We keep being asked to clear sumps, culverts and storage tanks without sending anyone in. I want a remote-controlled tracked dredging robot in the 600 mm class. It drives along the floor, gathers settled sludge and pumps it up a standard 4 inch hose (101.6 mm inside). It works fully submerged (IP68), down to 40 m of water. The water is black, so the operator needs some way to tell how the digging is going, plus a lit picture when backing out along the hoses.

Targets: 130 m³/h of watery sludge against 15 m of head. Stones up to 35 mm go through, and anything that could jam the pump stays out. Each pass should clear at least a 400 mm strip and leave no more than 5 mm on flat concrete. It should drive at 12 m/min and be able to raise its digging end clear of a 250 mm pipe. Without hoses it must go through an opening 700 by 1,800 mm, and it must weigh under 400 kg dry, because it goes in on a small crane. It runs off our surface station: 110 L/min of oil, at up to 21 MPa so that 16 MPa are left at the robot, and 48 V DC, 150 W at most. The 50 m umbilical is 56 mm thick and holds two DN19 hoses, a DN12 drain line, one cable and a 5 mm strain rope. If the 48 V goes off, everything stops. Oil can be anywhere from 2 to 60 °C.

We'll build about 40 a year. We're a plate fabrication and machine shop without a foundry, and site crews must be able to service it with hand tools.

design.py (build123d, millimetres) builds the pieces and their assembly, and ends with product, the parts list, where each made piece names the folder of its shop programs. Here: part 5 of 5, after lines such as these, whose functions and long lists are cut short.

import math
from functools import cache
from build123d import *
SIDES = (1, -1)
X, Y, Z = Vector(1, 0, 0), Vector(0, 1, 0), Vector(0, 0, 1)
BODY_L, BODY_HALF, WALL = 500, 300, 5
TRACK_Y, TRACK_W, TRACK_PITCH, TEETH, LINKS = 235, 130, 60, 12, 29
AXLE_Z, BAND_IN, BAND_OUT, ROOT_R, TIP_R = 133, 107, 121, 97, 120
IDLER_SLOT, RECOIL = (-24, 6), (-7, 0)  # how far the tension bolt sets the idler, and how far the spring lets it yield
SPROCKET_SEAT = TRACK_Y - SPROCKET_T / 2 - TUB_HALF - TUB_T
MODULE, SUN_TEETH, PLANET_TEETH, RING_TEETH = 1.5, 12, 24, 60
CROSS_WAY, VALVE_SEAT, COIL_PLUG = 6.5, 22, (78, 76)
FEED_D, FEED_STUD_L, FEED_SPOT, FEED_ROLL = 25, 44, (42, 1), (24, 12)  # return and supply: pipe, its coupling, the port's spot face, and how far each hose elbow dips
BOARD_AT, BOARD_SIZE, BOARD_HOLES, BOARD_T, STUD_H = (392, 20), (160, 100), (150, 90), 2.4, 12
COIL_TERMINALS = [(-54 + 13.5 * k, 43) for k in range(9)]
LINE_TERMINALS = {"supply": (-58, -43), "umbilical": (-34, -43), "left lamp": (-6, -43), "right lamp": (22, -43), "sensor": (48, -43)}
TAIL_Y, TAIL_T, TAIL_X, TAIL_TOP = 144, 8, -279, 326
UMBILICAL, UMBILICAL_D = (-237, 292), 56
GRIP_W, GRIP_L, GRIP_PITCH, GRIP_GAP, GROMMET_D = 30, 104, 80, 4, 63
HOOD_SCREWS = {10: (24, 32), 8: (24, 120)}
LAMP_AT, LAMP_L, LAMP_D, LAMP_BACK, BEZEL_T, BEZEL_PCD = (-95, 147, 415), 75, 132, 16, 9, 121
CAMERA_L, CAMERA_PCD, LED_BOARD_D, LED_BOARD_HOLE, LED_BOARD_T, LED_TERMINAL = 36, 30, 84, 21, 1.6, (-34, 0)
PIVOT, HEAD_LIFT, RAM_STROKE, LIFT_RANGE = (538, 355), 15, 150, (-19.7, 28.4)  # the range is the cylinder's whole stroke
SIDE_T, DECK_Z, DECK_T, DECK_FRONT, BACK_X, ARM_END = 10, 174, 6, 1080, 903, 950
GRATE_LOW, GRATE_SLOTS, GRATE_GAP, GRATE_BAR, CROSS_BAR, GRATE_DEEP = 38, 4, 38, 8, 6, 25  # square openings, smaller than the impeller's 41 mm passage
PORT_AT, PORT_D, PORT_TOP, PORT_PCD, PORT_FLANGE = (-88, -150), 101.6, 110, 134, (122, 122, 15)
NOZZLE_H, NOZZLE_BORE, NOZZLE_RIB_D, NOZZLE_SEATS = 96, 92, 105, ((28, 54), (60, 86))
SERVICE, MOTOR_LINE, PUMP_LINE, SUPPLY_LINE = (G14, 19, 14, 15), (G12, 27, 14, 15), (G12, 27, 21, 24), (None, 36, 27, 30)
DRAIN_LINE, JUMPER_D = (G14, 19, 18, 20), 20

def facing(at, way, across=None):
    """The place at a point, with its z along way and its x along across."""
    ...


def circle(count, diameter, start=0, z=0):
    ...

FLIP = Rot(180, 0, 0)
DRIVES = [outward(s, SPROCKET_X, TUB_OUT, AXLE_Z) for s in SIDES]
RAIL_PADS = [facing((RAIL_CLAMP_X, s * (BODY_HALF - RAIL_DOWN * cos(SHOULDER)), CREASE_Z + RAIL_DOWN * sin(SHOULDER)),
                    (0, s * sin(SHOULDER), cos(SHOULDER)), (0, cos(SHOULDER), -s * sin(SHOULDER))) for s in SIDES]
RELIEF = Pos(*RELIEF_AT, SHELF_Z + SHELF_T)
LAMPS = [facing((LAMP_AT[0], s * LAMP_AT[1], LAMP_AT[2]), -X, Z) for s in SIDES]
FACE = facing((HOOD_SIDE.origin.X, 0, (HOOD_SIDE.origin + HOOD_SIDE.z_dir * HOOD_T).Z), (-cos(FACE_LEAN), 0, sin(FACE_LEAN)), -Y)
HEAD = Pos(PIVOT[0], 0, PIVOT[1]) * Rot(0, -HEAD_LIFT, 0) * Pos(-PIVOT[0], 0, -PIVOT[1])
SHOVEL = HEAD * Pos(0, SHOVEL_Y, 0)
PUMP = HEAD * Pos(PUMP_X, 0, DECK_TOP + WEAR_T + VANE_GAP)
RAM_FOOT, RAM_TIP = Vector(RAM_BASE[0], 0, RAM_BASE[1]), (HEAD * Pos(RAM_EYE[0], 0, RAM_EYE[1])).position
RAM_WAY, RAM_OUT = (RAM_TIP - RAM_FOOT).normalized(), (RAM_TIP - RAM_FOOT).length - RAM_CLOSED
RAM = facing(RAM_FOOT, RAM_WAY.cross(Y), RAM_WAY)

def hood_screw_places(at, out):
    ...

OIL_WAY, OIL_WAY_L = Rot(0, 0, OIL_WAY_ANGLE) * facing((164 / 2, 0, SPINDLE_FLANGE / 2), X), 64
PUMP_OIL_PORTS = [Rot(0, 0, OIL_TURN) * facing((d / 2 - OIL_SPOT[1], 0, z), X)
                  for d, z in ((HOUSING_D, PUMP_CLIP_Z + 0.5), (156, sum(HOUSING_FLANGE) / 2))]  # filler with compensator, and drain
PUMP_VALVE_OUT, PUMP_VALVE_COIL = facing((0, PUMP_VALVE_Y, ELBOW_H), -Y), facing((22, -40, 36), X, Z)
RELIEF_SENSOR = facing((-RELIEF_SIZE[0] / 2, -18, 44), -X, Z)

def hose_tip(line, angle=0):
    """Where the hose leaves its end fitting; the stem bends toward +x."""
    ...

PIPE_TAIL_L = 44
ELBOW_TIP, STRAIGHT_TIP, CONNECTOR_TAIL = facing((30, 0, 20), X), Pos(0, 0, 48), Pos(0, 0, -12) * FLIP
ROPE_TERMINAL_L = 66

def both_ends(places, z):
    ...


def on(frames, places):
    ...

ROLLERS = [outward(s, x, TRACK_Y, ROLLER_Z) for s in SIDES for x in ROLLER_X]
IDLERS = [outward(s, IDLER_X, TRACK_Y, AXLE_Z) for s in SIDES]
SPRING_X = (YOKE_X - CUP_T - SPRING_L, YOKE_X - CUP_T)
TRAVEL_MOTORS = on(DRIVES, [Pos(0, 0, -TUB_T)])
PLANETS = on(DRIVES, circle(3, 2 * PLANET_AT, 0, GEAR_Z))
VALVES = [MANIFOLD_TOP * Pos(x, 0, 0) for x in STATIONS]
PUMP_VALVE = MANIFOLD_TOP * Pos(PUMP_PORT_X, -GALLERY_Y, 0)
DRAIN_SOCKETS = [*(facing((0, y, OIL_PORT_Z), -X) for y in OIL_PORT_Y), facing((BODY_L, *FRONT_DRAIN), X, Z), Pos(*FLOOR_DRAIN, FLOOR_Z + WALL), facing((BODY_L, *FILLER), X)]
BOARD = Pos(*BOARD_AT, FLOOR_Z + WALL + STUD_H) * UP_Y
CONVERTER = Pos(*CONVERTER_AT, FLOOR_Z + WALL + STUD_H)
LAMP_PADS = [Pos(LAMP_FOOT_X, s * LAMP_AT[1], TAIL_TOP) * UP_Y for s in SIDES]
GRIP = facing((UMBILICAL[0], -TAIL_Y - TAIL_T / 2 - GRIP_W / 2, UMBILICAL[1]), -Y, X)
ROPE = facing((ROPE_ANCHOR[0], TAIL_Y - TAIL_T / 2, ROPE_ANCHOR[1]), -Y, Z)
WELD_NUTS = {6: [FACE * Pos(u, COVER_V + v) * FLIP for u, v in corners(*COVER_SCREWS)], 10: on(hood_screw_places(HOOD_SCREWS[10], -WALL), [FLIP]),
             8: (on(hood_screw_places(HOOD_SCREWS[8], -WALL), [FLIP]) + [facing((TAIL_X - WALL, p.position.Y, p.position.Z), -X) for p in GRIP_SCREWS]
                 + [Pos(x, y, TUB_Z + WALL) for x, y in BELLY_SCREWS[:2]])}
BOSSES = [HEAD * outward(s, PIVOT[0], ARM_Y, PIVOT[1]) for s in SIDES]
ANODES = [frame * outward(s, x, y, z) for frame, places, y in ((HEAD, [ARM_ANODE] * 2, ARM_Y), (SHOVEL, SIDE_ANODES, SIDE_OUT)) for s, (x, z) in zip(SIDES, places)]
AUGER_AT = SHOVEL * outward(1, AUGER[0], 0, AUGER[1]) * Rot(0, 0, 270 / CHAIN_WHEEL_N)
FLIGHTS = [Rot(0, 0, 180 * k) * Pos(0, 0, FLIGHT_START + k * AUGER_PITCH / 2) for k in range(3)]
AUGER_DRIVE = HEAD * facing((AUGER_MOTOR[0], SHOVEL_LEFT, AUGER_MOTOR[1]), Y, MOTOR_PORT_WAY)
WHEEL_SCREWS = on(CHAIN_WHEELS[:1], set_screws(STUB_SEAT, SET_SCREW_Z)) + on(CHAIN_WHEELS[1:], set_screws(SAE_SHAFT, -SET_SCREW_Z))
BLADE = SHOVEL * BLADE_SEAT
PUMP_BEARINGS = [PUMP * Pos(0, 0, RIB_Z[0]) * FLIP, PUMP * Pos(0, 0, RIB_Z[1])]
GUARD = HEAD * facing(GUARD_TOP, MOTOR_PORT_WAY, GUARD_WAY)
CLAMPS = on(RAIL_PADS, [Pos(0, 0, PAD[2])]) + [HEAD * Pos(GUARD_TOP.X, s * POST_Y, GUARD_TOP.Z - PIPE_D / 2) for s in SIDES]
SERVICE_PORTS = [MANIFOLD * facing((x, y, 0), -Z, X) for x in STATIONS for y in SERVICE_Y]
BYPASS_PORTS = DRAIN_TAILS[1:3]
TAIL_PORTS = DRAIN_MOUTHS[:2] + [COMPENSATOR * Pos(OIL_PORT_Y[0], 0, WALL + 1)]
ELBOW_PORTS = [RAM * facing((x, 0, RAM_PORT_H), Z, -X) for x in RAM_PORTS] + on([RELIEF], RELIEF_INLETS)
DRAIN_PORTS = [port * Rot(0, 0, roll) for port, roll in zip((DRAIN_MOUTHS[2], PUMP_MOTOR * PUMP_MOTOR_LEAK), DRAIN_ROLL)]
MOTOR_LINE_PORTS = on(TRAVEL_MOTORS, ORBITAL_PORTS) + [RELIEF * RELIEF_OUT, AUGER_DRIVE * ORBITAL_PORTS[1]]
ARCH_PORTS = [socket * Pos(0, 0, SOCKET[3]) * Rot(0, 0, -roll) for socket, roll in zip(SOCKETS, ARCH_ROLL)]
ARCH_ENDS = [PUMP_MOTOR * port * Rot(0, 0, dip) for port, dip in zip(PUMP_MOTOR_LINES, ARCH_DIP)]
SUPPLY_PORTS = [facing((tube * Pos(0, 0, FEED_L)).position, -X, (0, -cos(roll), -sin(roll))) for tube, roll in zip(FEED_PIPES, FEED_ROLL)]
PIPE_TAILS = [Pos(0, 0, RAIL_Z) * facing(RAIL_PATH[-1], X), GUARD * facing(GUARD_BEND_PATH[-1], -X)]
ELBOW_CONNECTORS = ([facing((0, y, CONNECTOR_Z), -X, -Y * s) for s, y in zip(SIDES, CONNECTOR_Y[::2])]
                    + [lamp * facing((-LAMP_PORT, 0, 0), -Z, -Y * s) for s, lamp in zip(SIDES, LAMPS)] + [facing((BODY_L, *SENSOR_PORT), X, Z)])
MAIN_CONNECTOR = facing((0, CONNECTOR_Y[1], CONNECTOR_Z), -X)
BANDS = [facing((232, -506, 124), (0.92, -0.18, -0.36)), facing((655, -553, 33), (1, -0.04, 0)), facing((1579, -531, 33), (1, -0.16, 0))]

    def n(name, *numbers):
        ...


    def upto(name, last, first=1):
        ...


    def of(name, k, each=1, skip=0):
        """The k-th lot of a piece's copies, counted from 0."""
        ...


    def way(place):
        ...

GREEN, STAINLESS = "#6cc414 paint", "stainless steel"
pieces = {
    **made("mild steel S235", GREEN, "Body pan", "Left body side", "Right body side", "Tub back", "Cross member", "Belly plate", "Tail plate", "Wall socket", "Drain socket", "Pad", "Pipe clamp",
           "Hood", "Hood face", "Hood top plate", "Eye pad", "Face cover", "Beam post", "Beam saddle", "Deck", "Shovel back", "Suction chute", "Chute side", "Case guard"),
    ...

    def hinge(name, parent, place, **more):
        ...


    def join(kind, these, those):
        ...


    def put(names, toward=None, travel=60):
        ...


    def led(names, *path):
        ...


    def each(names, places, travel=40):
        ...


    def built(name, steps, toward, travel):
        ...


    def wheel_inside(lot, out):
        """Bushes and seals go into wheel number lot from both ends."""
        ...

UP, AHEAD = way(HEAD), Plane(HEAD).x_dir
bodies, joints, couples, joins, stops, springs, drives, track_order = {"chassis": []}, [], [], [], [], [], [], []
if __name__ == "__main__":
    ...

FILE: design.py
    for k, (side, hand) in enumerate(zip(SIDES, ("left", "right"))):
        out, track, idler, recoil, motor = Y * side, f"{hand} track", f"{hand} idler", f"{hand} recoil", f"{hand} travel motor"
        turning, standing = [of("Hub seal", 2 * k + j) + of("Hub seal toric", 2 * k + j) for j in (0, 1)]
        bodies[track] = (of("Sprocket", k) + of("Drive hub", k) + of("Hub bearing cup", k, 2) + turning + of("Ring gear", k) + of("Hub cover", k) + of("Ring screw", k, 8)
                         + of("Small plug", k) + of("Sprocket screw", k, 6))
        bodies[motor] = of("Travel motor shaft", k) + of("Sun shaft", k)
        bodies[recoil] = of("Yoke bridge", k) + of("Yoke cheek", k, 2) + of("Spring cup", k) + of("Idler axle", k) + of("Idler washer", k, 2) + of("Idler screw", k, 2)
        bodies[idler] = of("Idler hub", k) + of("Idler disc", k, 2) + of("Wheel bush", k, 2, 12) + of("Wheel seal", k, 2, 12) + of("Grease nipple", k, 1, 6)
        joints += [hinge(track, "chassis", DRIVES[k] * Pos(0, 0, SPROCKET_SEAT)), hinge(motor, "chassis", TRAVEL_MOTORS[k]),
                   {"name": recoil, "type": "slide", "on": "chassis", "moves": recoil, "at": IDLERS[k].position, "axis": X, "range": RECOIL, "holds_by": of("Recoil spring", k) + of("Spring cup", k)},
                   hinge(idler, recoil, IDLERS[k])]
        stops += [{"joint": recoil, "at": RECOIL[0], "between": of("Spring cup", k) + of("Spring nut", k)},
                  {"joint": recoil, "at": RECOIL[1], "between": of("Yoke bridge", k) + of("Tie bolt", k)}]
        springs.append({"copy": f"Recoil spring-{k + 1}", "from": ["chassis", [SPRING_X[0], side * TRACK_Y, AXLE_Z]], "to": [recoil, [SPRING_X[1], side * TRACK_Y, AXLE_Z]]})
        couples.append({"follows": idler, "drive": track, "between": of("Idler disc", 2 * k) + of("Sprocket", k), "belt": f"Track-{k + 1}"})
        drives.append({"joint": track, "by": of("Travel motor", k) + of("Travel motor shaft", k), "rated": 380, "peak": 500, "speed": 125})  # at 12 and 16 MPa
        roller_order = []
        for j in range(3):
            lot, roller, planet = 3 * k + j, f"{hand} roller {j + 1}", f"{hand} planet {j + 1}"
            bodies[roller], bodies[planet] = of("Bottom roller", lot) + of("Wheel bush", lot, 2) + of("Wheel seal", lot, 2) + of("Grease nipple", lot), of("Planet", lot)
            joints += [hinge(roller, "chassis", ROLLERS[lot]), hinge(planet, "chassis", PLANETS[lot])]
            couples.append({"follows": planet, "drive": track, "ratio": RING_TEETH / PLANET_TEETH, "between": of("Planet", lot) + of("Ring gear", k), "unit": True})
            couples.append({"follows": roller, "drive": track, "between": of("Bottom roller", lot) + of("Sprocket", k), "belt": f"Track-{k + 1}"})
            joins += join("press", of("Bottom roller", lot), of("Wheel bush", lot, 2) + of("Wheel seal", lot, 2))
            roller_order += built(roller, [put(of("Bottom roller", lot)), *wheel_inside(lot, out), put(of("Roller axle", lot), out, 110)], -Z, 90)
            roller_order += each(of("Roller screw", lot, 2), both_ends([ROLLERS[lot]], 0), 30)
        couples.append({"follows": motor, "drive": f"{hand} planet 1", "ratio": -PLANET_TEETH / SUN_TEETH, "between": of("Sun shaft", k) + of("Planet", 3 * k), "unit": True})
        joins += (join("weld", of("Outer beam plate", k) + of("Inner beam plate", k), of("Beam post", k) + of("Beam saddle", k) + of("Spring seat", k))
                  + join("weld", of("Yoke bridge", k), of("Yoke cheek", k, 2) + of("Spring cup", k))
                  + join("weld", of("Idler hub", k), of("Idler disc", k, 2)) + join("press", of("Idler hub", k), of("Wheel bush", k, 2, 12) + of("Wheel seal", k, 2, 12))
                  + join("press", of("Drive hub", k), of("Hub bearing cup", k, 2) + turning[1:]) + join("press", of("Seal holder", k), standing[1:])
                  + join("press", of("Spindle", k), of("Carrier dowel", k, 3) + of("Hub bearing cone", k, 2) + of("Seal holder", k))
                  + join("press", of("Planet carrier", k), of("Carrier dowel", k, 3)))
        track_order += built(f"{hand} frame", [
            put(of("Inner beam plate", k)), put(of("Spring seat", k), out), put(of("Outer beam plate", k), out), put(of("Beam post", k), -X), put(of("Beam saddle", k), Z, 120),
            {"group": f"{hand} tension bolt", "steps": [put(of("Tension bolt", k)), put(of("Tension nut", k), X, 65)]}, put([f"@{hand} tension bolt"], -X, 135),
            *built(f"{hand} yoke", [put(of("Yoke bridge", k)), put(of("Yoke cheek", k, 2), Z), put(of("Spring cup", k), -X), put(of("Recoil spring", k), -X, 80),
                                    put(of("Spring nut", k), -X), put(of("Tie bolt", k), X, 260)], X, 320),
            *built(idler, [put(of("Idler hub", k)), put(of("Idler disc", 2 * k), out), put(of("Idler disc", 2 * k + 1), -out), *wheel_inside(6 + k, out)], X, 160),
            put(of("Idler axle", k), out, 120), *each(of("Idler washer", k, 2), both_ends([IDLERS[k]], 0), 20), *each(of("Idler screw", k, 2), both_ends([IDLERS[k]], 0), 30),
            *roller_order], out, 150)
        track_order += [led(upto("Frame screw", 6 * k + 4, 6 * k + 1), -out * 40, -X * 30, -Z * 190), led(upto("Frame screw", 6 * k + 6, 6 * k + 5), -out * 40, X * 120)]

    for k, (side, hand) in enumerate(zip(SIDES, ("left", "right"))):
        out = Y * side
        track_order += [
            *built(f"{hand} spindle", [
                put(of("Spindle", k)), *each(of("Oil way plug", k), [DRIVES[k] * OIL_WAY], 15), put(of("Seal holder", k), out, 100),
                put(of("Hub seal", 2 * k + 1) + of("Hub seal toric", 2 * k + 1), out, 100), put(of("Carrier dowel", k, 3), out, 30),
                put(of("Sun shaft", k), -out, 150), put(of("Travel motor seal", k), -out, 20),
                put(of("Travel motor", k) + of("Travel motor shaft", k), -out, 70), put(of("Travel motor screw", k, 2), -out, 150)], out, 170),
            put(of("Spindle screw", k, 8), out, 130),
            *built(f"{hand} hub", [
                put(of("Drive hub", k)), put(of("Hub bearing cup", 2 * k), -out), put(of("Hub bearing cone", 2 * k), -out),
                put(of("Hub seal", 2 * k) + of("Hub seal toric", 2 * k), -out), put(of("Hub bearing cup", 2 * k + 1), out)], out, 130),
            put(of("Hub bearing cone", 2 * k + 1), out, 70), put(of("Hub shim", k), out, 20), put(of("Ring gear", k), out),
            put(of("Planet carrier", k) + of("Planet", k, 3), out), put(of("Carrier screw", k, 3), out, 50),
            put(of("Hub cover", k), out, 30), put(of("Ring screw", k, 8) + of("Small plug", k), out), put(of("Sprocket", k), out, 90), put(of("Sprocket screw", k, 6), out, 100),
            {"put": of("Track", k), "in_place": "wound"},  # endless: it goes on with the sprocket in its loop, and is levered over the idler, drawn back 24
            led(of("Drive compensator", k), -out * 12, X * 75, -Z * 200)]

    bodies["head"] = [
        "Left lift arm-1", "Lift arm-1", "Arm spacer-1", "Case guard-1", "Cross bar-1", "Case compensator-1", *upto("Arm wiper", 4), *n("Grease nipple", 9, 10),
        *upto("Arm boss", 2), *upto("Arm bush", 2), "Left side plate-1", "Right side plate-1", "Deck-1", "Shovel back-1", "Suction chute-1", *upto("Head lug", 2),
        "Skid-1", *upto("Pipe post", 2), *upto("Skirt", 2), *upto("Skirt washer", 6), *upto("Skirt screw", 6), *upto("Skirt nut", 6), *upto("Anode", 4), *upto("Anode screw", 4), *upto("Arm screw", 2),
        *upto("Chute side", 2), *upto("Grate bar", 3), "Scraper blade-1", *upto("Shoe", 2), *upto("Shoe screw", 6), *upto("Blade screw", 6), "Guard pipe-1", "Guard bend-1", "Pipe union-1", "Pipe elbow-1",
        "Volute shim-1", "Seal plate-1", "Housing seal-1", "Drive compensator-3", *n("Small plug", 12, 13),
        *n("Pipe clamp", 3, 4), *upto("Clamp screw", 8, 5), "Cylinder pin-2", "Keeper screw-4", *upto("Auger bearing housing", 2), *upto("Auger bearing outer ring", 2),
        *upto("Shaft seal", 4), *upto("Housing screw", 4), "Bearing cover-1", *upto("Bearing cover screw", 4), "Auger motor-1", *upto("Auger motor washer", 2),
        *upto("Auger motor screw", 2), "Chain-1", "Chain case gasket-1", "Chain case-1", *upto("Case screw", 8), "Wear plate-1", "Volute-1", *upto("Pump screw", 9), "Pump housing-1",
        *upto("Pump housing screw", 6), *upto("Pump bearing cup", 2), "Seal seat-1", "Pump motor-1", *upto("Pump motor screw", 4), "Nozzle-1", *upto("Nozzle screw", 4),
        "Volute seal-1", "Pump motor seal-1", "Nozzle gasket-1", "Service hose elbow-5", "Motor hose end-6", *upto("Pump hose elbow", 2), "Pipe hose end-2"]
    bodies["barrel"], bodies["rod"] = ["Cylinder barrel-1", *upto("Service hose elbow", 2)], ["Cylinder rod-1"]
    bodies["auger"] = ["Auger tube-1", *upto("Auger hub", 2), *upto("Left flight", 3), *upto("Right flight", 3), "Drive stub-1", "Idle stub-1", *upto("Cross bolt", 2),
                       *upto("Cross nut", 2), *upto("Auger bearing inner ring", 2), *upto("Stub circlip", 2), "Stub key-1", "Chain wheel-1", *n("Set screw", 1, 2)]
    bodies["auger motor"] = ["Auger motor shaft-1", "Motor chain wheel-1", *n("Set screw", 3, 4)]
    bodies["impeller"] = ["Impeller-1", "Pump shaft-1", *upto("Pump bearing cone", 2), "Seal head-1", "Impeller key-1", "Impeller washer-1", "Impeller lock washer-1",
                          "Impeller screw-1", "Pump motor shaft-1", "Pump shim-1", "Pump circlip-1"]
    joints += [
        {"name": "head lift", "type": "hinge", "on": "chassis", "moves": "head", "at": [PIVOT[0], 0, PIVOT[1]], "axis": -Y, "range": LIFT_RANGE, "holds_by": ["Cylinder barrel-1", "Cylinder rod-1"]},
        hinge("barrel", "chassis", RAM, range=[-18.3, 14]),
        {"name": "rod", "type": "slide", "on": "barrel", "moves": "rod", "at": RAM_TIP, "axis": RAM_WAY, "range": [-RAM_OUT, RAM_STROKE - RAM_OUT]},
        hinge("auger", "head", AUGER_AT), hinge("auger motor", "head", AUGER_DRIVE),
        {"name": "impeller", "type": "hinge", "on": "head", "moves": "impeller", "at": PUMP_BEARINGS[0].position, "axis": UP}]
    couples.append({"follows": "auger motor", "drive": "auger", "between": ["Motor chain wheel-1", "Chain wheel-1"], "belt": "Chain-1"})
    drives += [
        {"joint": "head lift", "by": ["Cylinder barrel-1", "Cylinder rod-1"], "rated": 2000, "peak": 2700, "speed": 10},  # 15 and 20 kN on the shortest lever, 137
        {"joint": "auger", "by": ["Auger motor-1", "Auger motor shaft-1"], "rated": 200, "peak": 235, "speed": 600},  # at 12 MPa, and at the relief valves' 14
        {"joint": "impeller", "by": ["Pump motor-1", "Pump motor shaft-1"], "rated": 105, "peak": 115, "speed": 9600}]  # at 14.7 and 16 MPa, from 85 L/min

    # Welds are MIG fillets, continuous where they close the body; the weld bushes are stud-welded, the weld nuts projection-welded
    body_sides, side_plates, arms = ["Left body side-1", "Right body side-1"], ["Left side plate-1", "Right side plate-1"], ["Left lift arm-1", "Lift arm-1"]
    joins += [
        *join("weld", ["Body pan-1"], [*body_sides, "Lid frame-1", *upto("Tub side", 2), *upto("Pivot lug", 4), "Valve shelf-1", *upto("Wall socket", 2), *upto("Tail rail", 2),
                                       *upto("Weld bush", 6), *upto("Drain socket", 5), "Cross member-1"]),
        *join("weld", upto("Cross rib", 2), ["Cross member-1", *upto("Tub side", 2), *upto("Cylinder lug", 2)]), *join("weld", ["Tub back-1"], n("Weld nut", 5, 6)),
        *join("weld", ["Tail plate-1"], upto("Weld nut", 4) + upto("Large weld nut", 2)), *join("weld", ["Hood face-1"], upto("Small weld nut", 4)),
        *join("weld", ["Lid frame-1"], body_sides), *join("weld", upto("Tub side", 2), ["Tub back-1", "Cross member-1"]), *join("weld", ["Cross member-1"], upto("Cylinder lug", 2)),
        *join("weld", ["Tail plate-1"], [*upto("Tail rail", 2), "Lifting eye-1"]), *([f"Pad-{k + 1}", base, "weld"] for k, base in enumerate(body_sides + upto("Tail rail", 2))),
        *join("weld", ["Tail floor-1"], ["Body pan-1", *upto("Tail rail", 2)]),
        *join("weld", ["Arm spacer-1"], [arms[0], side_plates[0]]), *join("weld", arms[1:], side_plates[1:]), *join("weld", ["Case guard-1"], side_plates[:1]),
        *join("weld", ["Cross bar-1"], ["Shovel back-1", *upto("Grate bar", 3)]),
        *join("weld", ["Hood-1"], ["Hood face-1", "Hood top plate-1"]), *join("weld", ["Hood face-1"], upto("Eye pad", 2)),
        *join("weld", ["Deck-1"], [*side_plates, arms[1], "Shovel back-1", "Suction chute-1", *upto("Head lug", 2), "Skid-1", *upto("Pipe post", 2)]),
        *join("weld", ["Shovel back-1"], [*side_plates, "Suction chute-1", "Skid-1", *upto("Grate bar", 3), *upto("Head lug", 2)]),
        *join("weld", ["Suction chute-1"], upto("Head lug", 2)), *join("weld", upto("Chute side", 2), ["Suction chute-1", "Shovel back-1", "Deck-1"]),
        *join("weld", ["Auger tube-1"], upto("Auger hub", 2) + upto("Left flight", 3) + upto("Right flight", 3)),
        *join("press", ["Pump housing-1"], upto("Pump bearing cup", 2)), *join("press", ["Seal plate-1"], ["Seal seat-1"]),
        *join("press", ["Pump shaft-1"], [*upto("Pump bearing cone", 2), "Seal head-1"]), *join("snap", ["Pump shaft-1"], ["Pump circlip-1"]),
        *join("clamp", upto("Umbilical clamp", 2), ["Umbilical grommet-1"]),
        *join("crimp", ["Rail pipe-1"], ["Pipe stud-1", "Pipe hose end-1"]), *join("crimp", ["Guard pipe-1"], ["Pipe elbow-1", "Pipe union-1"]),
        *join("crimp", ["Pump pipe-1"], n("Pipe elbow", 2, 3)), *join("crimp", ["Pump pipe-2"], ["Pipe stud-2", "Pipe elbow-4"]),
        *(j for k in (0, 1) for j in join("crimp", of("Feed pipe", k), of("Feed stud", k) + of("Supply hose end", k))),
        *join("crimp", ["Guard bend-1"], ["Pipe union-1", "Pipe hose end-2"])]  # cutting rings, which unscrew
    for k in (0, 1):
        joins += (join("weld", [arms[k]], of("Arm boss", k)) + join("press", [body_sides[k]], of("Ear plug", k))
                  + join("press", of("Arm boss", k), of("Arm bush", k) + of("Arm wiper", k, 2))
                  + join("press", of("Auger bearing housing", k), of("Shaft seal", k, 2) + of("Auger bearing outer ring", k))
                  + join("press", n(("Drive stub", "Idle stub")[k]), of("Auger bearing inner ring", k)) + join("snap", n(("Drive stub", "Idle stub")[k]), of("Stub circlip", k)))

    def sides(name, travel=60, inward=1):
        return [put(of(name, k), Y * (s * inward), travel) for k, s in enumerate(SIDES)]

    chassis_order = [
        put(["Body pan-1"]), put(upto("Weld bush", 6), Z, 160), put(upto("Wall socket", 2), X), *each(upto("Drain socket", 5), DRAIN_SOCKETS),
        put(body_sides[:1], Y, 130), put(body_sides[1:], -Y, 130), put(["Lid frame-1"], Z),
        put(n("Pivot lug", 1, 3), X), put(n("Pivot lug", 2, 4), X), put(["Valve shelf-1"], X), put(upto("Tail rail", 2), -X), put(["Tail floor-1"], -Z),
        *built("tail plate", [put(["Tail plate-1"]), put(["Lifting eye-1"], X), *each(upto("Weld nut", 4) + upto("Large weld nut", 2), WELD_NUTS[8][:4] + WELD_NUTS[10], 20)], -X, 60),
        *each(upto("Pad", 4), RAIL_PADS + LAMP_PADS),
        *built("cross member", [put(["Cross member-1"]), put(["Cylinder lug-1"], X), put(["Cylinder lug-2"], X), put(["Cross rib-1"], -Z, 120), put(["Cross rib-2"], Z, 120)], -Z, 60),
        put(upto("Tub side", 2), -Z), *built("tub back", [put(["Tub back-1"]), put(n("Weld nut", 5, 6), Z, 20)], -X, 220)]
    body_order = [
        put(upto("Tube gland", 2), -X, 30), led(upto("Gland nut", 2), X * 100, Z * 200), put(["Drain plug-1"], -Z, 20), put(["Filler-1", "Small plug-11"], X, 20),
        put(upto("Elbow connector", 2) + ["Main connector-1"], -X, 25), led(upto("Connector nut", 3), X * 90, Z * 100),
        put(["Elbow connector-5"], X, 25), led(["Connector nut-4"], -X * 90, -Y * 90, Z * 100),
        put(["Control board-1", "Converter-1"], Z, 180), put(upto("Board screw", 6), Z, 180),
        led(["Service hose end-11"], X * 70, Z * 160), led(["Service hose end-12"], -X * 70, Z * 100), put(["Manifold gasket-1"], Z, 170),
        {"group": "manifold", "steps": [
            put(["Manifold-1"]), put(upto("Small plug", 6, 3), Y, 20), put(upto("Small plug", 10, 7), -Y, 20), put(upto("Gallery plug", 2), X, 30), put(upto("Feed stud", 2), -X, 30),
            put(["Pipe elbow-2"], Z, 30), put(["Pump valve-1"], Z, 40), put(upto("Service hose end", 8), -Z, 30)]},
        led(["@manifold"], Z * 45, X * 45, Y * 20, Z * 180), put(upto("Manifold screw", 6), -Z, 270),
        led(["Pipe stud-2"], -Y * 16, -X * 60, Y * 60, Z * 100), led(n("Pipe elbow", 3, 4), -X * 60, Z * 100),
        led(["Pump pipe-1"], Y * 21, Z * 29, -X * 20, -Y * 55, Z * 100), led(["Pump pipe-2"], -Y * 21, -X * 45, Y * 68, Z * 29, Y * 35, Z * 100),
        put([*upto("Proportional valve", 3), "Lift valve-1"], Z, 120), put(upto("Valve screw", 16), Z, 120),
        led(upto("Feed pipe", 2), -X * 70, Z * 150), led(["Service hose end-9", "Drain line end-1"], -X * 45, Z * 150)]
    pump_order = [
        put(["Pump housing-1"]), put(["Pump bearing cup-1"], -UP), put(["Pump bearing cup-2"], UP),
        *built("pump shaft", [put(["Pump shaft-1"]), put(["Pump bearing cone-1"], UP, 70)], -UP, 90), put(["Pump bearing cone-2"], UP, 40), put(["Pump shim-1"], UP, 20),
        put(["Pump circlip-1"], UP, 20), put(["Seal head-1"], -UP, 80),
        *built("seal plate", [put(["Seal plate-1"]), put(["Seal seat-1"], UP, 30), put(["Housing seal-1"], UP, 20), put(["Volute seal-1"], -UP, 20)], -UP, 70),
        put(["Impeller key-1"], AHEAD, 30), put(["Volute-1"], -UP, 110), put(upto("Pump housing screw", 6), UP, 90), put(["Pump motor seal-1"], UP, 20),
        put(["Pump motor-1", "Pump motor shaft-1"], UP), put(upto("Pump motor screw", 4), UP, 110), *each(["Drive compensator-3", "Small plug-13"], on([PUMP], PUMP_OIL_PORTS), 15),
        put(["Impeller-1"], -UP, 70), put(["Impeller washer-1"], -UP, 30),
        put(["Impeller lock washer-1"], -UP, 30), put(["Impeller screw-1"], -UP, 40),
        put(["Nozzle gasket-1"], UP, 30), put(["Nozzle-1"], UP, 120), put(upto("Nozzle screw", 4), UP, 130),
        *(led([name], way(port) * 14, UP * 120) for name, port in zip(["Service hose elbow-5", *upto("Pump hose elbow", 2)][::-1], (DRAIN_PORTS[1:] + ARCH_ENDS)[::-1]))]
    auger_order = [
        put(["Auger tube-1"]), *sides("Auger hub", 80),
        *(put([f"{hand} flight-{j + 1}"], Plane(AUGER_AT * turn * FLIGHTS[j]).y_dir * s, 100) for hand, turn, s in (("Left", Pos(), 1), ("Right", FLIP, -1)) for j in range(3))]
    head_order = [
        put(["Deck-1"]), put(["Shovel back-1"], -UP), put(upto("Grate bar", 3), -AHEAD), put(["Cross bar-1"], AHEAD), put(["Suction chute-1"], -AHEAD), *sides("Chute side", 20),
        put(["Head lug-1"], -AHEAD, 90), put(["Head lug-2"], -AHEAD, 90), put(["Skid-1"], -AHEAD),
        put(upto("Pipe post", 2), UP), put(side_plates[:1], Y), put(["Arm spacer-1"], Y), put(["Case guard-1"], Y), put(arms[:1], Y), put(arms[1:], -Y), *sides("Arm boss", 40, -1),
        put(side_plates[1:], -Y), put(upto("Shoe", 2), -UP, 30), *(put(of("Shoe screw", k, 3), -Y * s, 40) for k, s in enumerate(SIDES)),
        put(["Scraper blade-1"], Plane(BLADE).x_dir, 150), put(upto("Blade screw", 6), way(BLADE), 25), *sides("Arm bush", 40), *each(upto("Arm wiper", 4), both_ends(BOSSES, 0), 20),
        *each(upto("Anode", 4), on(ANODES, [FLIP]), 20), *each(upto("Anode screw", 4), ANODES), *sides("Arm screw", 20),
        put(upto("Skirt", 2), -UP, 90), put(upto("Skirt screw", 6), AHEAD, 30), put(upto("Skirt washer", 6), -AHEAD, 20), put(upto("Skirt nut", 6), -AHEAD, 20),
        *(led([name], -AHEAD * 40, UP * 150) for name in ("Wear plate-1", "Volute shim-1")), {"group": "pump", "steps": pump_order}, led(["@pump"], -AHEAD * 40, UP * 150),
        led(n("Pump screw", 1, 2, 6, 7), -UP * 80, AHEAD * 200), put(n("Pump screw", 3, 4, 5, 8, 9), -UP, 200),
        *built("auger", auger_order, AHEAD - UP * 0.3, 220)]
    for k, side in enumerate(SIDES):
        out = Y * side
        head_order += built(f"auger bearing {k + 1}", [
            put(of("Auger bearing housing", k)), put(of("Shaft seal", 2 * k + 1), out, 30), put(of("Shaft seal", 2 * k), -out, 30),
            put(of("Auger bearing outer ring", k) + of("Auger bearing inner ring", k), out, 30), put(n(("Drive stub", "Idle stub")[k]), -out, 80),
            put(of("Stub circlip", k), out, 45)], out, 115)
    head_order += [
        put(upto("Housing screw", 4), Y, 30), put(n("Grease nipple", 9, 10), AHEAD, 20), put(["Bearing cover-1"], -Y, 20), put(upto("Bearing cover screw", 4), -Y, 30),
        put(upto("Cross bolt", 2), Plane(AUGER_AT).x_dir, 90), led(upto("Cross nut", 2), Plane(AUGER_AT).x_dir * -18, UP * 38, AHEAD * 100, AHEAD * 120 - UP * 70),
        led(["Auger motor-1", "Auger motor shaft-1"], -Y * 8, -AHEAD * 26 - UP * 7, -Y * 48, -UP * 130),
        *(led(upto(f"Auger motor {what}", 2), -Y * 30, way(GUARD) * 40, -AHEAD * 200) for what in ("washer", "screw")),
        put(["Stub key-1"], Plane(AUGER_AT).x_dir, 20), put(["Chain wheel-1", "Motor chain wheel-1"], Y, 40), *each(upto("Set screw", 4), WHEEL_SCREWS, 20),
        {"put": ["Chain-1"], "in_place": "wound"},  # closed by its connecting link
        put(["Chain case gasket-1"], Y), put(["Chain case-1"], Y), put(upto("Case screw", 8), Y), put(["Small plug-12"], -UP, 20), put(["Case compensator-1"], UP, 30),
        put(["Pipe elbow-1", "Motor hose end-6"], way(GUARD), 25), put(["Guard pipe-1"], Plane(GUARD).x_dir, 40), put(["Pipe union-1"], -Y, 25),
        put(["Guard bend-1"], -Y, 21), led(["Pipe hose end-2"], way(PIPE_TAILS[1]) * 25, way(GUARD) * 150),
        put(n("Pipe clamp", 3, 4), UP, 40), put(upto("Clamp screw", 8, 5), UP, 30)]
    lamp_order = []
    for k in (0, 1):
        lamp_order += built(f"lamp {k + 1}", [
            put(of("Lamp housing", k)), put(of("Elbow connector", k, 1, 2), X, 20), put(of("Camera", k), -X, 80),
            put(of("Lamp board", k), -X, 40), put(of("Board screw", k, 3, 6), -X, 40), put(of("Lamp window", k), -X, 20),
            put(of("Window seal", k), -X, 20), put(of("Lamp bezel", k), -X, 20), put(of("Bezel screw", k, 6), -X, 25), put(of("Lamp bracket", k), -Z, 70),
            put(of("Bracket screw", k, 2, 4), X, 25)], Z, 60)
        lamp_order.append(put(of("Bracket screw", k, 2), Z, 20))
    order = [
        *chassis_order, *body_order, *track_order, led(upto("Motor hose end", 4), X * 70, -Z * 150),
        *built("cylinder", [put(["Cylinder barrel-1", "Cylinder rod-1"]), put(upto("Service hose elbow", 2), way(RAM), 25)], X, 120),
        put(["Cylinder pin-1"], Y), put(["Keeper screw-3"], Y, 25),
        *built("head", head_order, X, 300), *(led(of("Pivot pin", k), -Y * 100 * s, X * 20, -Y * 100 * s, Z * 150) for k, s in enumerate(SIDES)), *sides("Keeper screw", 25, -1),
        put(["Grease nipple-11"], Y, 30), put(["Grease nipple-12"], -Y, 30), *sides("Ear plug", 20),
        put(["Cylinder pin-2"], Y), put(["Keeper screw-4"], Y, 25), put(["Drain hose end-1", *upto("Pump hose end", 2)], X, 25),
        *built("relief block", [
            put(["Relief block-1"]), put(["Pressure sensor-1", "Pipe stud-1"], -X, 25), put(n("Service hose elbow", 3, 4), -Y, 25), put(["Motor hose end-5"], X, 25)], Z, 120),
        led(upto("Relief screw", 2), -Z * 30, Y * 30, X * 80, Z * 200), put(["Belly plate-1"], -Z, 30), put(upto("Belly screw", 4), -Z, 20),
        put(["Compensator-1"], -X, 30), put(upto("Compensator screw", 4) + ["Service hose end-10"], X, 25),
        *({**led(of("Supply hose end", k), -X * 20, Z * 200), "turn": {"at": SUPPLY_PORTS[k].position, "axis": X, "angle": 90 - FEED_ROLL[k]}} for k in (1, 0)),
        put(["Umbilical clamp-1"], X), put(["Umbilical grommet-1"], Y), put(["Umbilical clamp-2"], X), put(upto("Umbilical washer", 2), X, 20), put(upto("Umbilical screw", 2), X, 110),
        *built("rope terminal", [put(["Rope terminal-1"]), put(["Rope nut-1"], Y, 40)], -Y, 35), put(["Rope nut-2"], Y, 25), *lamp_order,
        led(["Rail pipe-1"], -X * 21, Z * 80), put(["Pipe hose end-1"], X, 25), *each(upto("Pipe clamp", 2), CLAMPS),
        *(put(of("Clamp screw", k, 2), way(CLAMPS[k]), 30) for k in (0, 1)),
        *built("lid", [put(["Lid-1"]), put(["Lid seal-1"], -Z, 20)], Z, 30), put(upto("Lid screw", 18), Z, 30),
        *built("hood", [put(["Hood-1"]), put(["Hood face-1"], way(FACE)), put(upto("Small weld nut", 4), -way(FACE), 20), put(["Hood top plate-1"], Z),
                        put(upto("Eye pad", 2), way(FACE)), put(["Face cover-1"], way(FACE)), put(upto("Cover screw", 4), way(FACE), 20)], -X, 260),
        *each(upto("Upper hood screw", 2), hood_screw_places(HOOD_SCREWS[10], 0)), *each(upto("Lower hood screw", 2), hood_screw_places(HOOD_SCREWS[8], 0))]

    def line(d, start, end, *between, finish="black rubber"):
        """A hose or cable from one (body, place) to another; it leaves and arrives along their z."""
        (first, a), (last, b) = start, end
        via = [[first, *p] if not isinstance(p[0], str) else list(p) for p in between]
        return {"d": d, "finish": finish, "through": [[first, a.position, way(a)], *via, [last, b.position, -way(b)]]}

    def tip(place, kind, angle=0, body="chassis"):
        return body, place * hose_tip(kind, angle)

    def fixed(place):
        return "chassis", place

    def core(dx, dz):
        """Where one of the umbilical's lines leaves its sleeve."""
        return fixed(facing((UMBILICAL[0] + dx, TAIL_T / 2 - TAIL_Y, UMBILICAL[1] + dz), Y))

    def to_board(d, start, terminal, *between):
        """A cable that comes down beside the control board and turns into a terminal's wire entry."""
        edge = math.copysign(1, terminal[1])
        entry = BOARD * Pos(terminal) * facing((0, 4.8 * edge, BOARD_T + 5), Y * edge)
        return line(d, start, fixed(entry), *between, (entry.position + (way(entry) + Z) * (3 * d + 1), -Z))

    service = [tip(p, SERVICE) for p in SERVICE_PORTS]
    hoses = [
        {"d": UMBILICAL_D, "finish": "black rubber", "through": [["chassis", *p] for p in (
            (core(0, 0)[1].position, -Y), ((GRIP * Pos(0, 0, GRIP_W / 2)).position, -Y), ((-180, -312, 288), (0.72, -0.68, -0.12)), ((70, -455, 198), (0.85, -0.33, -0.41)),
            *((p.position, way(p)) for p in BANDS[:2]), ((908, -543, 33), (1, 0.08, 0)), ((1250, -514, 33), (1, 0.03, 0)), (BANDS[2].position, way(BANDS[2])),
            ((1746, -569, 33), (1, -0.28, 0)))]},
        line(5, core(-19, -13), fixed(ROPE * Pos(0, 0, ROPE_TERMINAL_L)), finish=STAINLESS),  # the strain rope, which takes the umbilical's pull
        line(27, core(0, 13.5), tip(SUPPLY_PORTS[1], SUPPLY_LINE, 90)),  # pressure, DN19, ISO 11237 R17, least radius 120
        line(27, core(0, -13.5), tip(SUPPLY_PORTS[0], SUPPLY_LINE, 90)),  # return, DN19
        line(DRAIN_LINE[2], core(18, 0), tip(TAIL_PORTS[1], DRAIN_LINE), ((-168, -68, 310), (0.9, 0.3, 0.3))),  # the pump motor's case drain, DN12: 50 m lose 0.33 MPa at 5 L/min
        line(14, tip(BYPASS_PORTS[1], SERVICE), tip(BYPASS_PORTS[0], SERVICE), ((378, -42, 362), (-1, -0.7, -0.9)), ((300, -88, 328), -X)),  # the same, through the body
        line(14, tip(TAIL_PORTS[2], SERVICE), tip(TAIL_PORTS[0], SERVICE)),  # compensator
        # The hoses that cross to the head bow out by what its whole range takes up; the pump's are compact DN12, ISO 11237 R17, 21 MPa, least radius 90
        line(PUMP_LINE[2], tip(ARCH_PORTS[0], PUMP_LINE, 45), tip(ARCH_ENDS[0], PUMP_LINE, 90, "head"),
             ((647, 87, 487), (0.7, -0.32, 0.63)), ("head", (716, 24, 524), (0.62, -0.78, 0.04))),  # pump motor, return
        line(PUMP_LINE[2], tip(ARCH_PORTS[1], PUMP_LINE, 45), tip(ARCH_ENDS[1], PUMP_LINE, 90, "head"),
             ((632, 3, 371), (0.91, 0.41, 0.02)), ("head", (705, 12, 381), (0.95, -0.19, 0.24))),  # pump motor, pressure
        line(14, tip(DRAIN_PORTS[0], SERVICE, 45), tip(DRAIN_PORTS[1], SERVICE, 90, "head"), ((683, -86, 455), (0.82, 0.41, 0.4))),  # pump motor, case drain
        line(14, service[0], tip(ELBOW_PORTS[2], SERVICE, 90), ((160, -55, 200), X), ((376, -20, 255), (1, 0.5, 0.15)), ((455, 38, 270), (1, 0.8, 0)),
             ((550, 108, 262), (1, 0.4, 0.2))),  # auger valve
        line(14, service[1], tip(ELBOW_PORTS[3], SERVICE, 90), ((150, 55, 200), (1, 0.3, 0)), ((376, 100, 225), X), ((570, 125, 235), (1, 0.1, 0.3))),
        line(JUMPER_D, fixed(PIPE_TAILS[0] * Pos(0, 0, PIPE_TAIL_L)), ("head", PIPE_TAILS[1] * Pos(0, 0, PIPE_TAIL_L)), ((689, -234, 365), (0.72, 0, -0.7)),
             ("head", (HEAD * Pos(800, -238, 212)).position, AHEAD)),  # auger, pressure
        line(14, tip(MOTOR_LINE_PORTS[4], MOTOR_LINE), tip(MOTOR_LINE_PORTS[5], MOTOR_LINE, 0, "head"), ("head", (834, 127, 465), (0.2, -0.85, 0)), ("head", (803, 42, 418), (-0.8, -0.3, -0.8)),
             ("head", (752, 93, 328), (-0.05, 0.75, -0.35))),  # auger, return: DN6, ISO 11237 R17, least radius 50; its bight closes to a loop as the head rises
        line(14, service[2], tip(ELBOW_PORTS[0], SERVICE, 90, "barrel"), ((230, -40, 165), (1, -0.1, 0))),  # lift cylinder; its bight takes up the barrel's swing
        line(14, service[3], tip(ELBOW_PORTS[1], SERVICE, 90, "barrel"), ((200, 38, 200), X), ((376, 45, 235), X), ((480, 35, 255), (1, -0.2, 0))),
    ]
    ties = [{"d": 5, "finish": "light grey plastic", "through": [["chassis", p.position, Plane(p).y_dir] for p in on([band], (ring + ring[:1]))]}
            for band in BANDS for ring in [circle(8, UMBILICAL_D + 5)]]
    for k, side in enumerate(SIDES):  # travel motors
        for j in (0, 1):
            start, far = service[4 + 2 * k + (j if side < 0 else 1 - j)], 305 + 25 * k - 20 * j
            hoses.append(line(14, start, tip(MOTOR_LINE_PORTS[2 * k + j], MOTOR_LINE), ((far, side * (52 - 30 * j), 140), (0, side, -0.45))))

    # Supply: 110 L/min and 48 V DC, 5 A, come from the surface station through the umbilical. The 21 MPa station keeps 16 MPa across the manifold: it adds what
    #   the two hoses lose, 4.2 MPa over 50 m at full flow. Its stop button cuts the 48 V and unloads the oil, and every valve springs to its centre.
    # 24 V, 10 A: from the converter to the control board's 8 A fuse; 4.6 A flow with every axis at work.
    # 5 V, 0.1 A: from the board's regulator to its controller and RS-485 receiver.
    # Travel motors, lift cylinder and auger motor: two coils each, 0.8 A, on drivers Q1 to Q8, by a 5 mm cable to each coil; one coil of a valve works at a time.
    # Pump motor: the pump valve's coil, 0.8 A, on Q9; it passes 85 L/min at most, loaded or not, which leaves 25 for the other axes.
    # Lamps: 0.2 A each on Q10; cameras on 24 V, their video passed on to the umbilical; one 10 mm cable to each housing,
    #   behind a 0.5 A fuse of its own.
    # Auger pressure sensor: 4-20 mA into the controller's analogue input, by a 6 mm cable behind a 62 mA fuse. There are no brakes or encoders.
    wires = [
        line(12, core(-19, 0), fixed(MAIN_CONNECTOR * STRAIGHT_TIP), ((-262, -85, 320), (0, 0.55, 0.85)), ((-215, -35, 378), (0.9, 0.35, 0.25))),
        line(6, fixed(ELBOW_CONNECTORS[4] * ELBOW_TIP), fixed(RELIEF * RELIEF_SENSOR * facing((22, 0, 38), X)), ((541, 189, 492), X)),
        to_board(8, fixed(MAIN_CONNECTOR * CONNECTOR_TAIL), LINE_TERMINALS["umbilical"], ((50, -70, 395), -Y), ((110, -160, 380), X), ((290, -165, 355), X), ((400, -165, 355), X)),
        line(6, fixed(MAIN_CONNECTOR * CONNECTOR_TAIL), fixed(CONVERTER * facing((0, -35, 14), -Y)), ((50, -70, 385), -Y), ((110, -190, 360), X), ((340, -190, 320), X)),  # 48 V
        to_board(6, fixed(CONVERTER * facing((-10, 35, 22), Y)), LINE_TERMINALS["supply"], ((420, -40, 348), X)),  # 24 V
        to_board(6, fixed(ELBOW_CONNECTORS[4] * CONNECTOR_TAIL), LINE_TERMINALS["sensor"], ((455, 120, 365), -Y)),
    ]
    for k, (side, hand) in enumerate(zip(SIDES, ("left", "right"))):
        wires += [
            line(10, fixed(ELBOW_CONNECTORS[k] * ELBOW_TIP), fixed(ELBOW_CONNECTORS[2 + k] * ELBOW_TIP), ((-50, side * 48, 384), (-0.9, 0, -0.4))),
            to_board(6, fixed(ELBOW_CONNECTORS[k] * CONNECTOR_TAIL), LINE_TERMINALS[f"{hand} lamp"], ((120, side * 145, 400), X), ((280, side * 140, 360), X), ((350, side * 140, 360), X),
                     ((440, side * 60 + 30, 355), (0.3, -side, 0))),
            line(4, fixed(ELBOW_CONNECTORS[2 + k] * Pos(0, 0, -LAMP_BACK) * FLIP), fixed(LAMPS[k] * Pos(*LED_TERMINAL, LAMP_BACK + CAMERA_L) * FLIP)),
            line(3, fixed(ELBOW_CONNECTORS[2 + k] * Pos(0, 0, -LAMP_BACK) * FLIP), fixed(LAMPS[k] * facing((-19, 0, LAMP_BACK + 14), -X)))]
        for j, valve in enumerate(VALVES):
            lane = side * (112 + 6 * j)
            wires.append(to_board(5, fixed(valve * facing((0, side * (COIL_PLUG[0] + 14), COIL_PLUG[1] - 12), Y * side)), COIL_TERMINALS[8 - j if side > 0 else j],
                                  ((valve.position.X + 12, lane + side * 14, 396), (1, side * 0.5, -1.5)), ((300, lane + side * 45, 360), (1, 0, -0.1)),
                                  ((331 + 6 * j, side * 135, 350), -Y * side)))
    wires.append(to_board(5, fixed(PUMP_VALVE * PUMP_VALVE_COIL * facing((0, -18, 17), -Y)), COIL_TERMINALS[4]))

    product = {
        "name": "Tracked dredging robot",
        "yearly": 40,
        "pieces": pieces,
        "bodies": bodies,
        "joins": joins,
        "joints": joints,
        "stops": stops,
        "loops": [{"between": ["rod", "head"], "at": RAM_TIP, "axis": Y}],
        "couples": couples,
        "springs": springs,
        "rolls": {"along": X, "wheels": [["left track", "Sprocket-1"], ["right track", "Sprocket-2"]]},
        "drives": drives,
        "tools": [{"on": "Auger tube-1", "at": AUGER_AT.position, "payload_kg": 30}],  # the sludge in the shovel
        "digs": [*side_plates, "Case guard-1", "Shovel back-1", "Scraper blade-1", *upto("Shoe", 2), *upto("Skirt", 2), *upto("Left flight", 3), *upto("Right flight", 3)],
        "cables": hoses + ties + wires,
        "order": order,
        "show": [
            {"light": True, "seconds": 0.5},
            {"move": {"head lift": -HEAD_LIFT, "auger": 360, "impeller": 720}, "seconds": 1.5},
            {"move": {"roll": 450, "auger": 1440, "impeller": 3600}, "seconds": 2.5, "steady": True},
            {"move": {"head lift": 20, "auger": 1800, "impeller": 4320}, "seconds": 1.5},
            {"move": {"roll": 0, "head lift": 0}, "seconds": 1.5}],
        "spec": {"size": [None, 2 * BODY_HALF, None], "grams": 350000, "volts": 48, "watts": 150, "ip": 68,
                 "flows": [{"of": "water", "bar": 2.4, "bore": 35, "in": (SHOVEL * Pos(BACK_X - 6, (GRATE_GAP + GRATE_BAR) / 2, GRATE_LOW + GRATE_GAP / 2)).position,
                            "out": (PUMP * Pos(*PORT_AT, PORT_TOP + NOZZLE_H - 10)).position}]},
    }
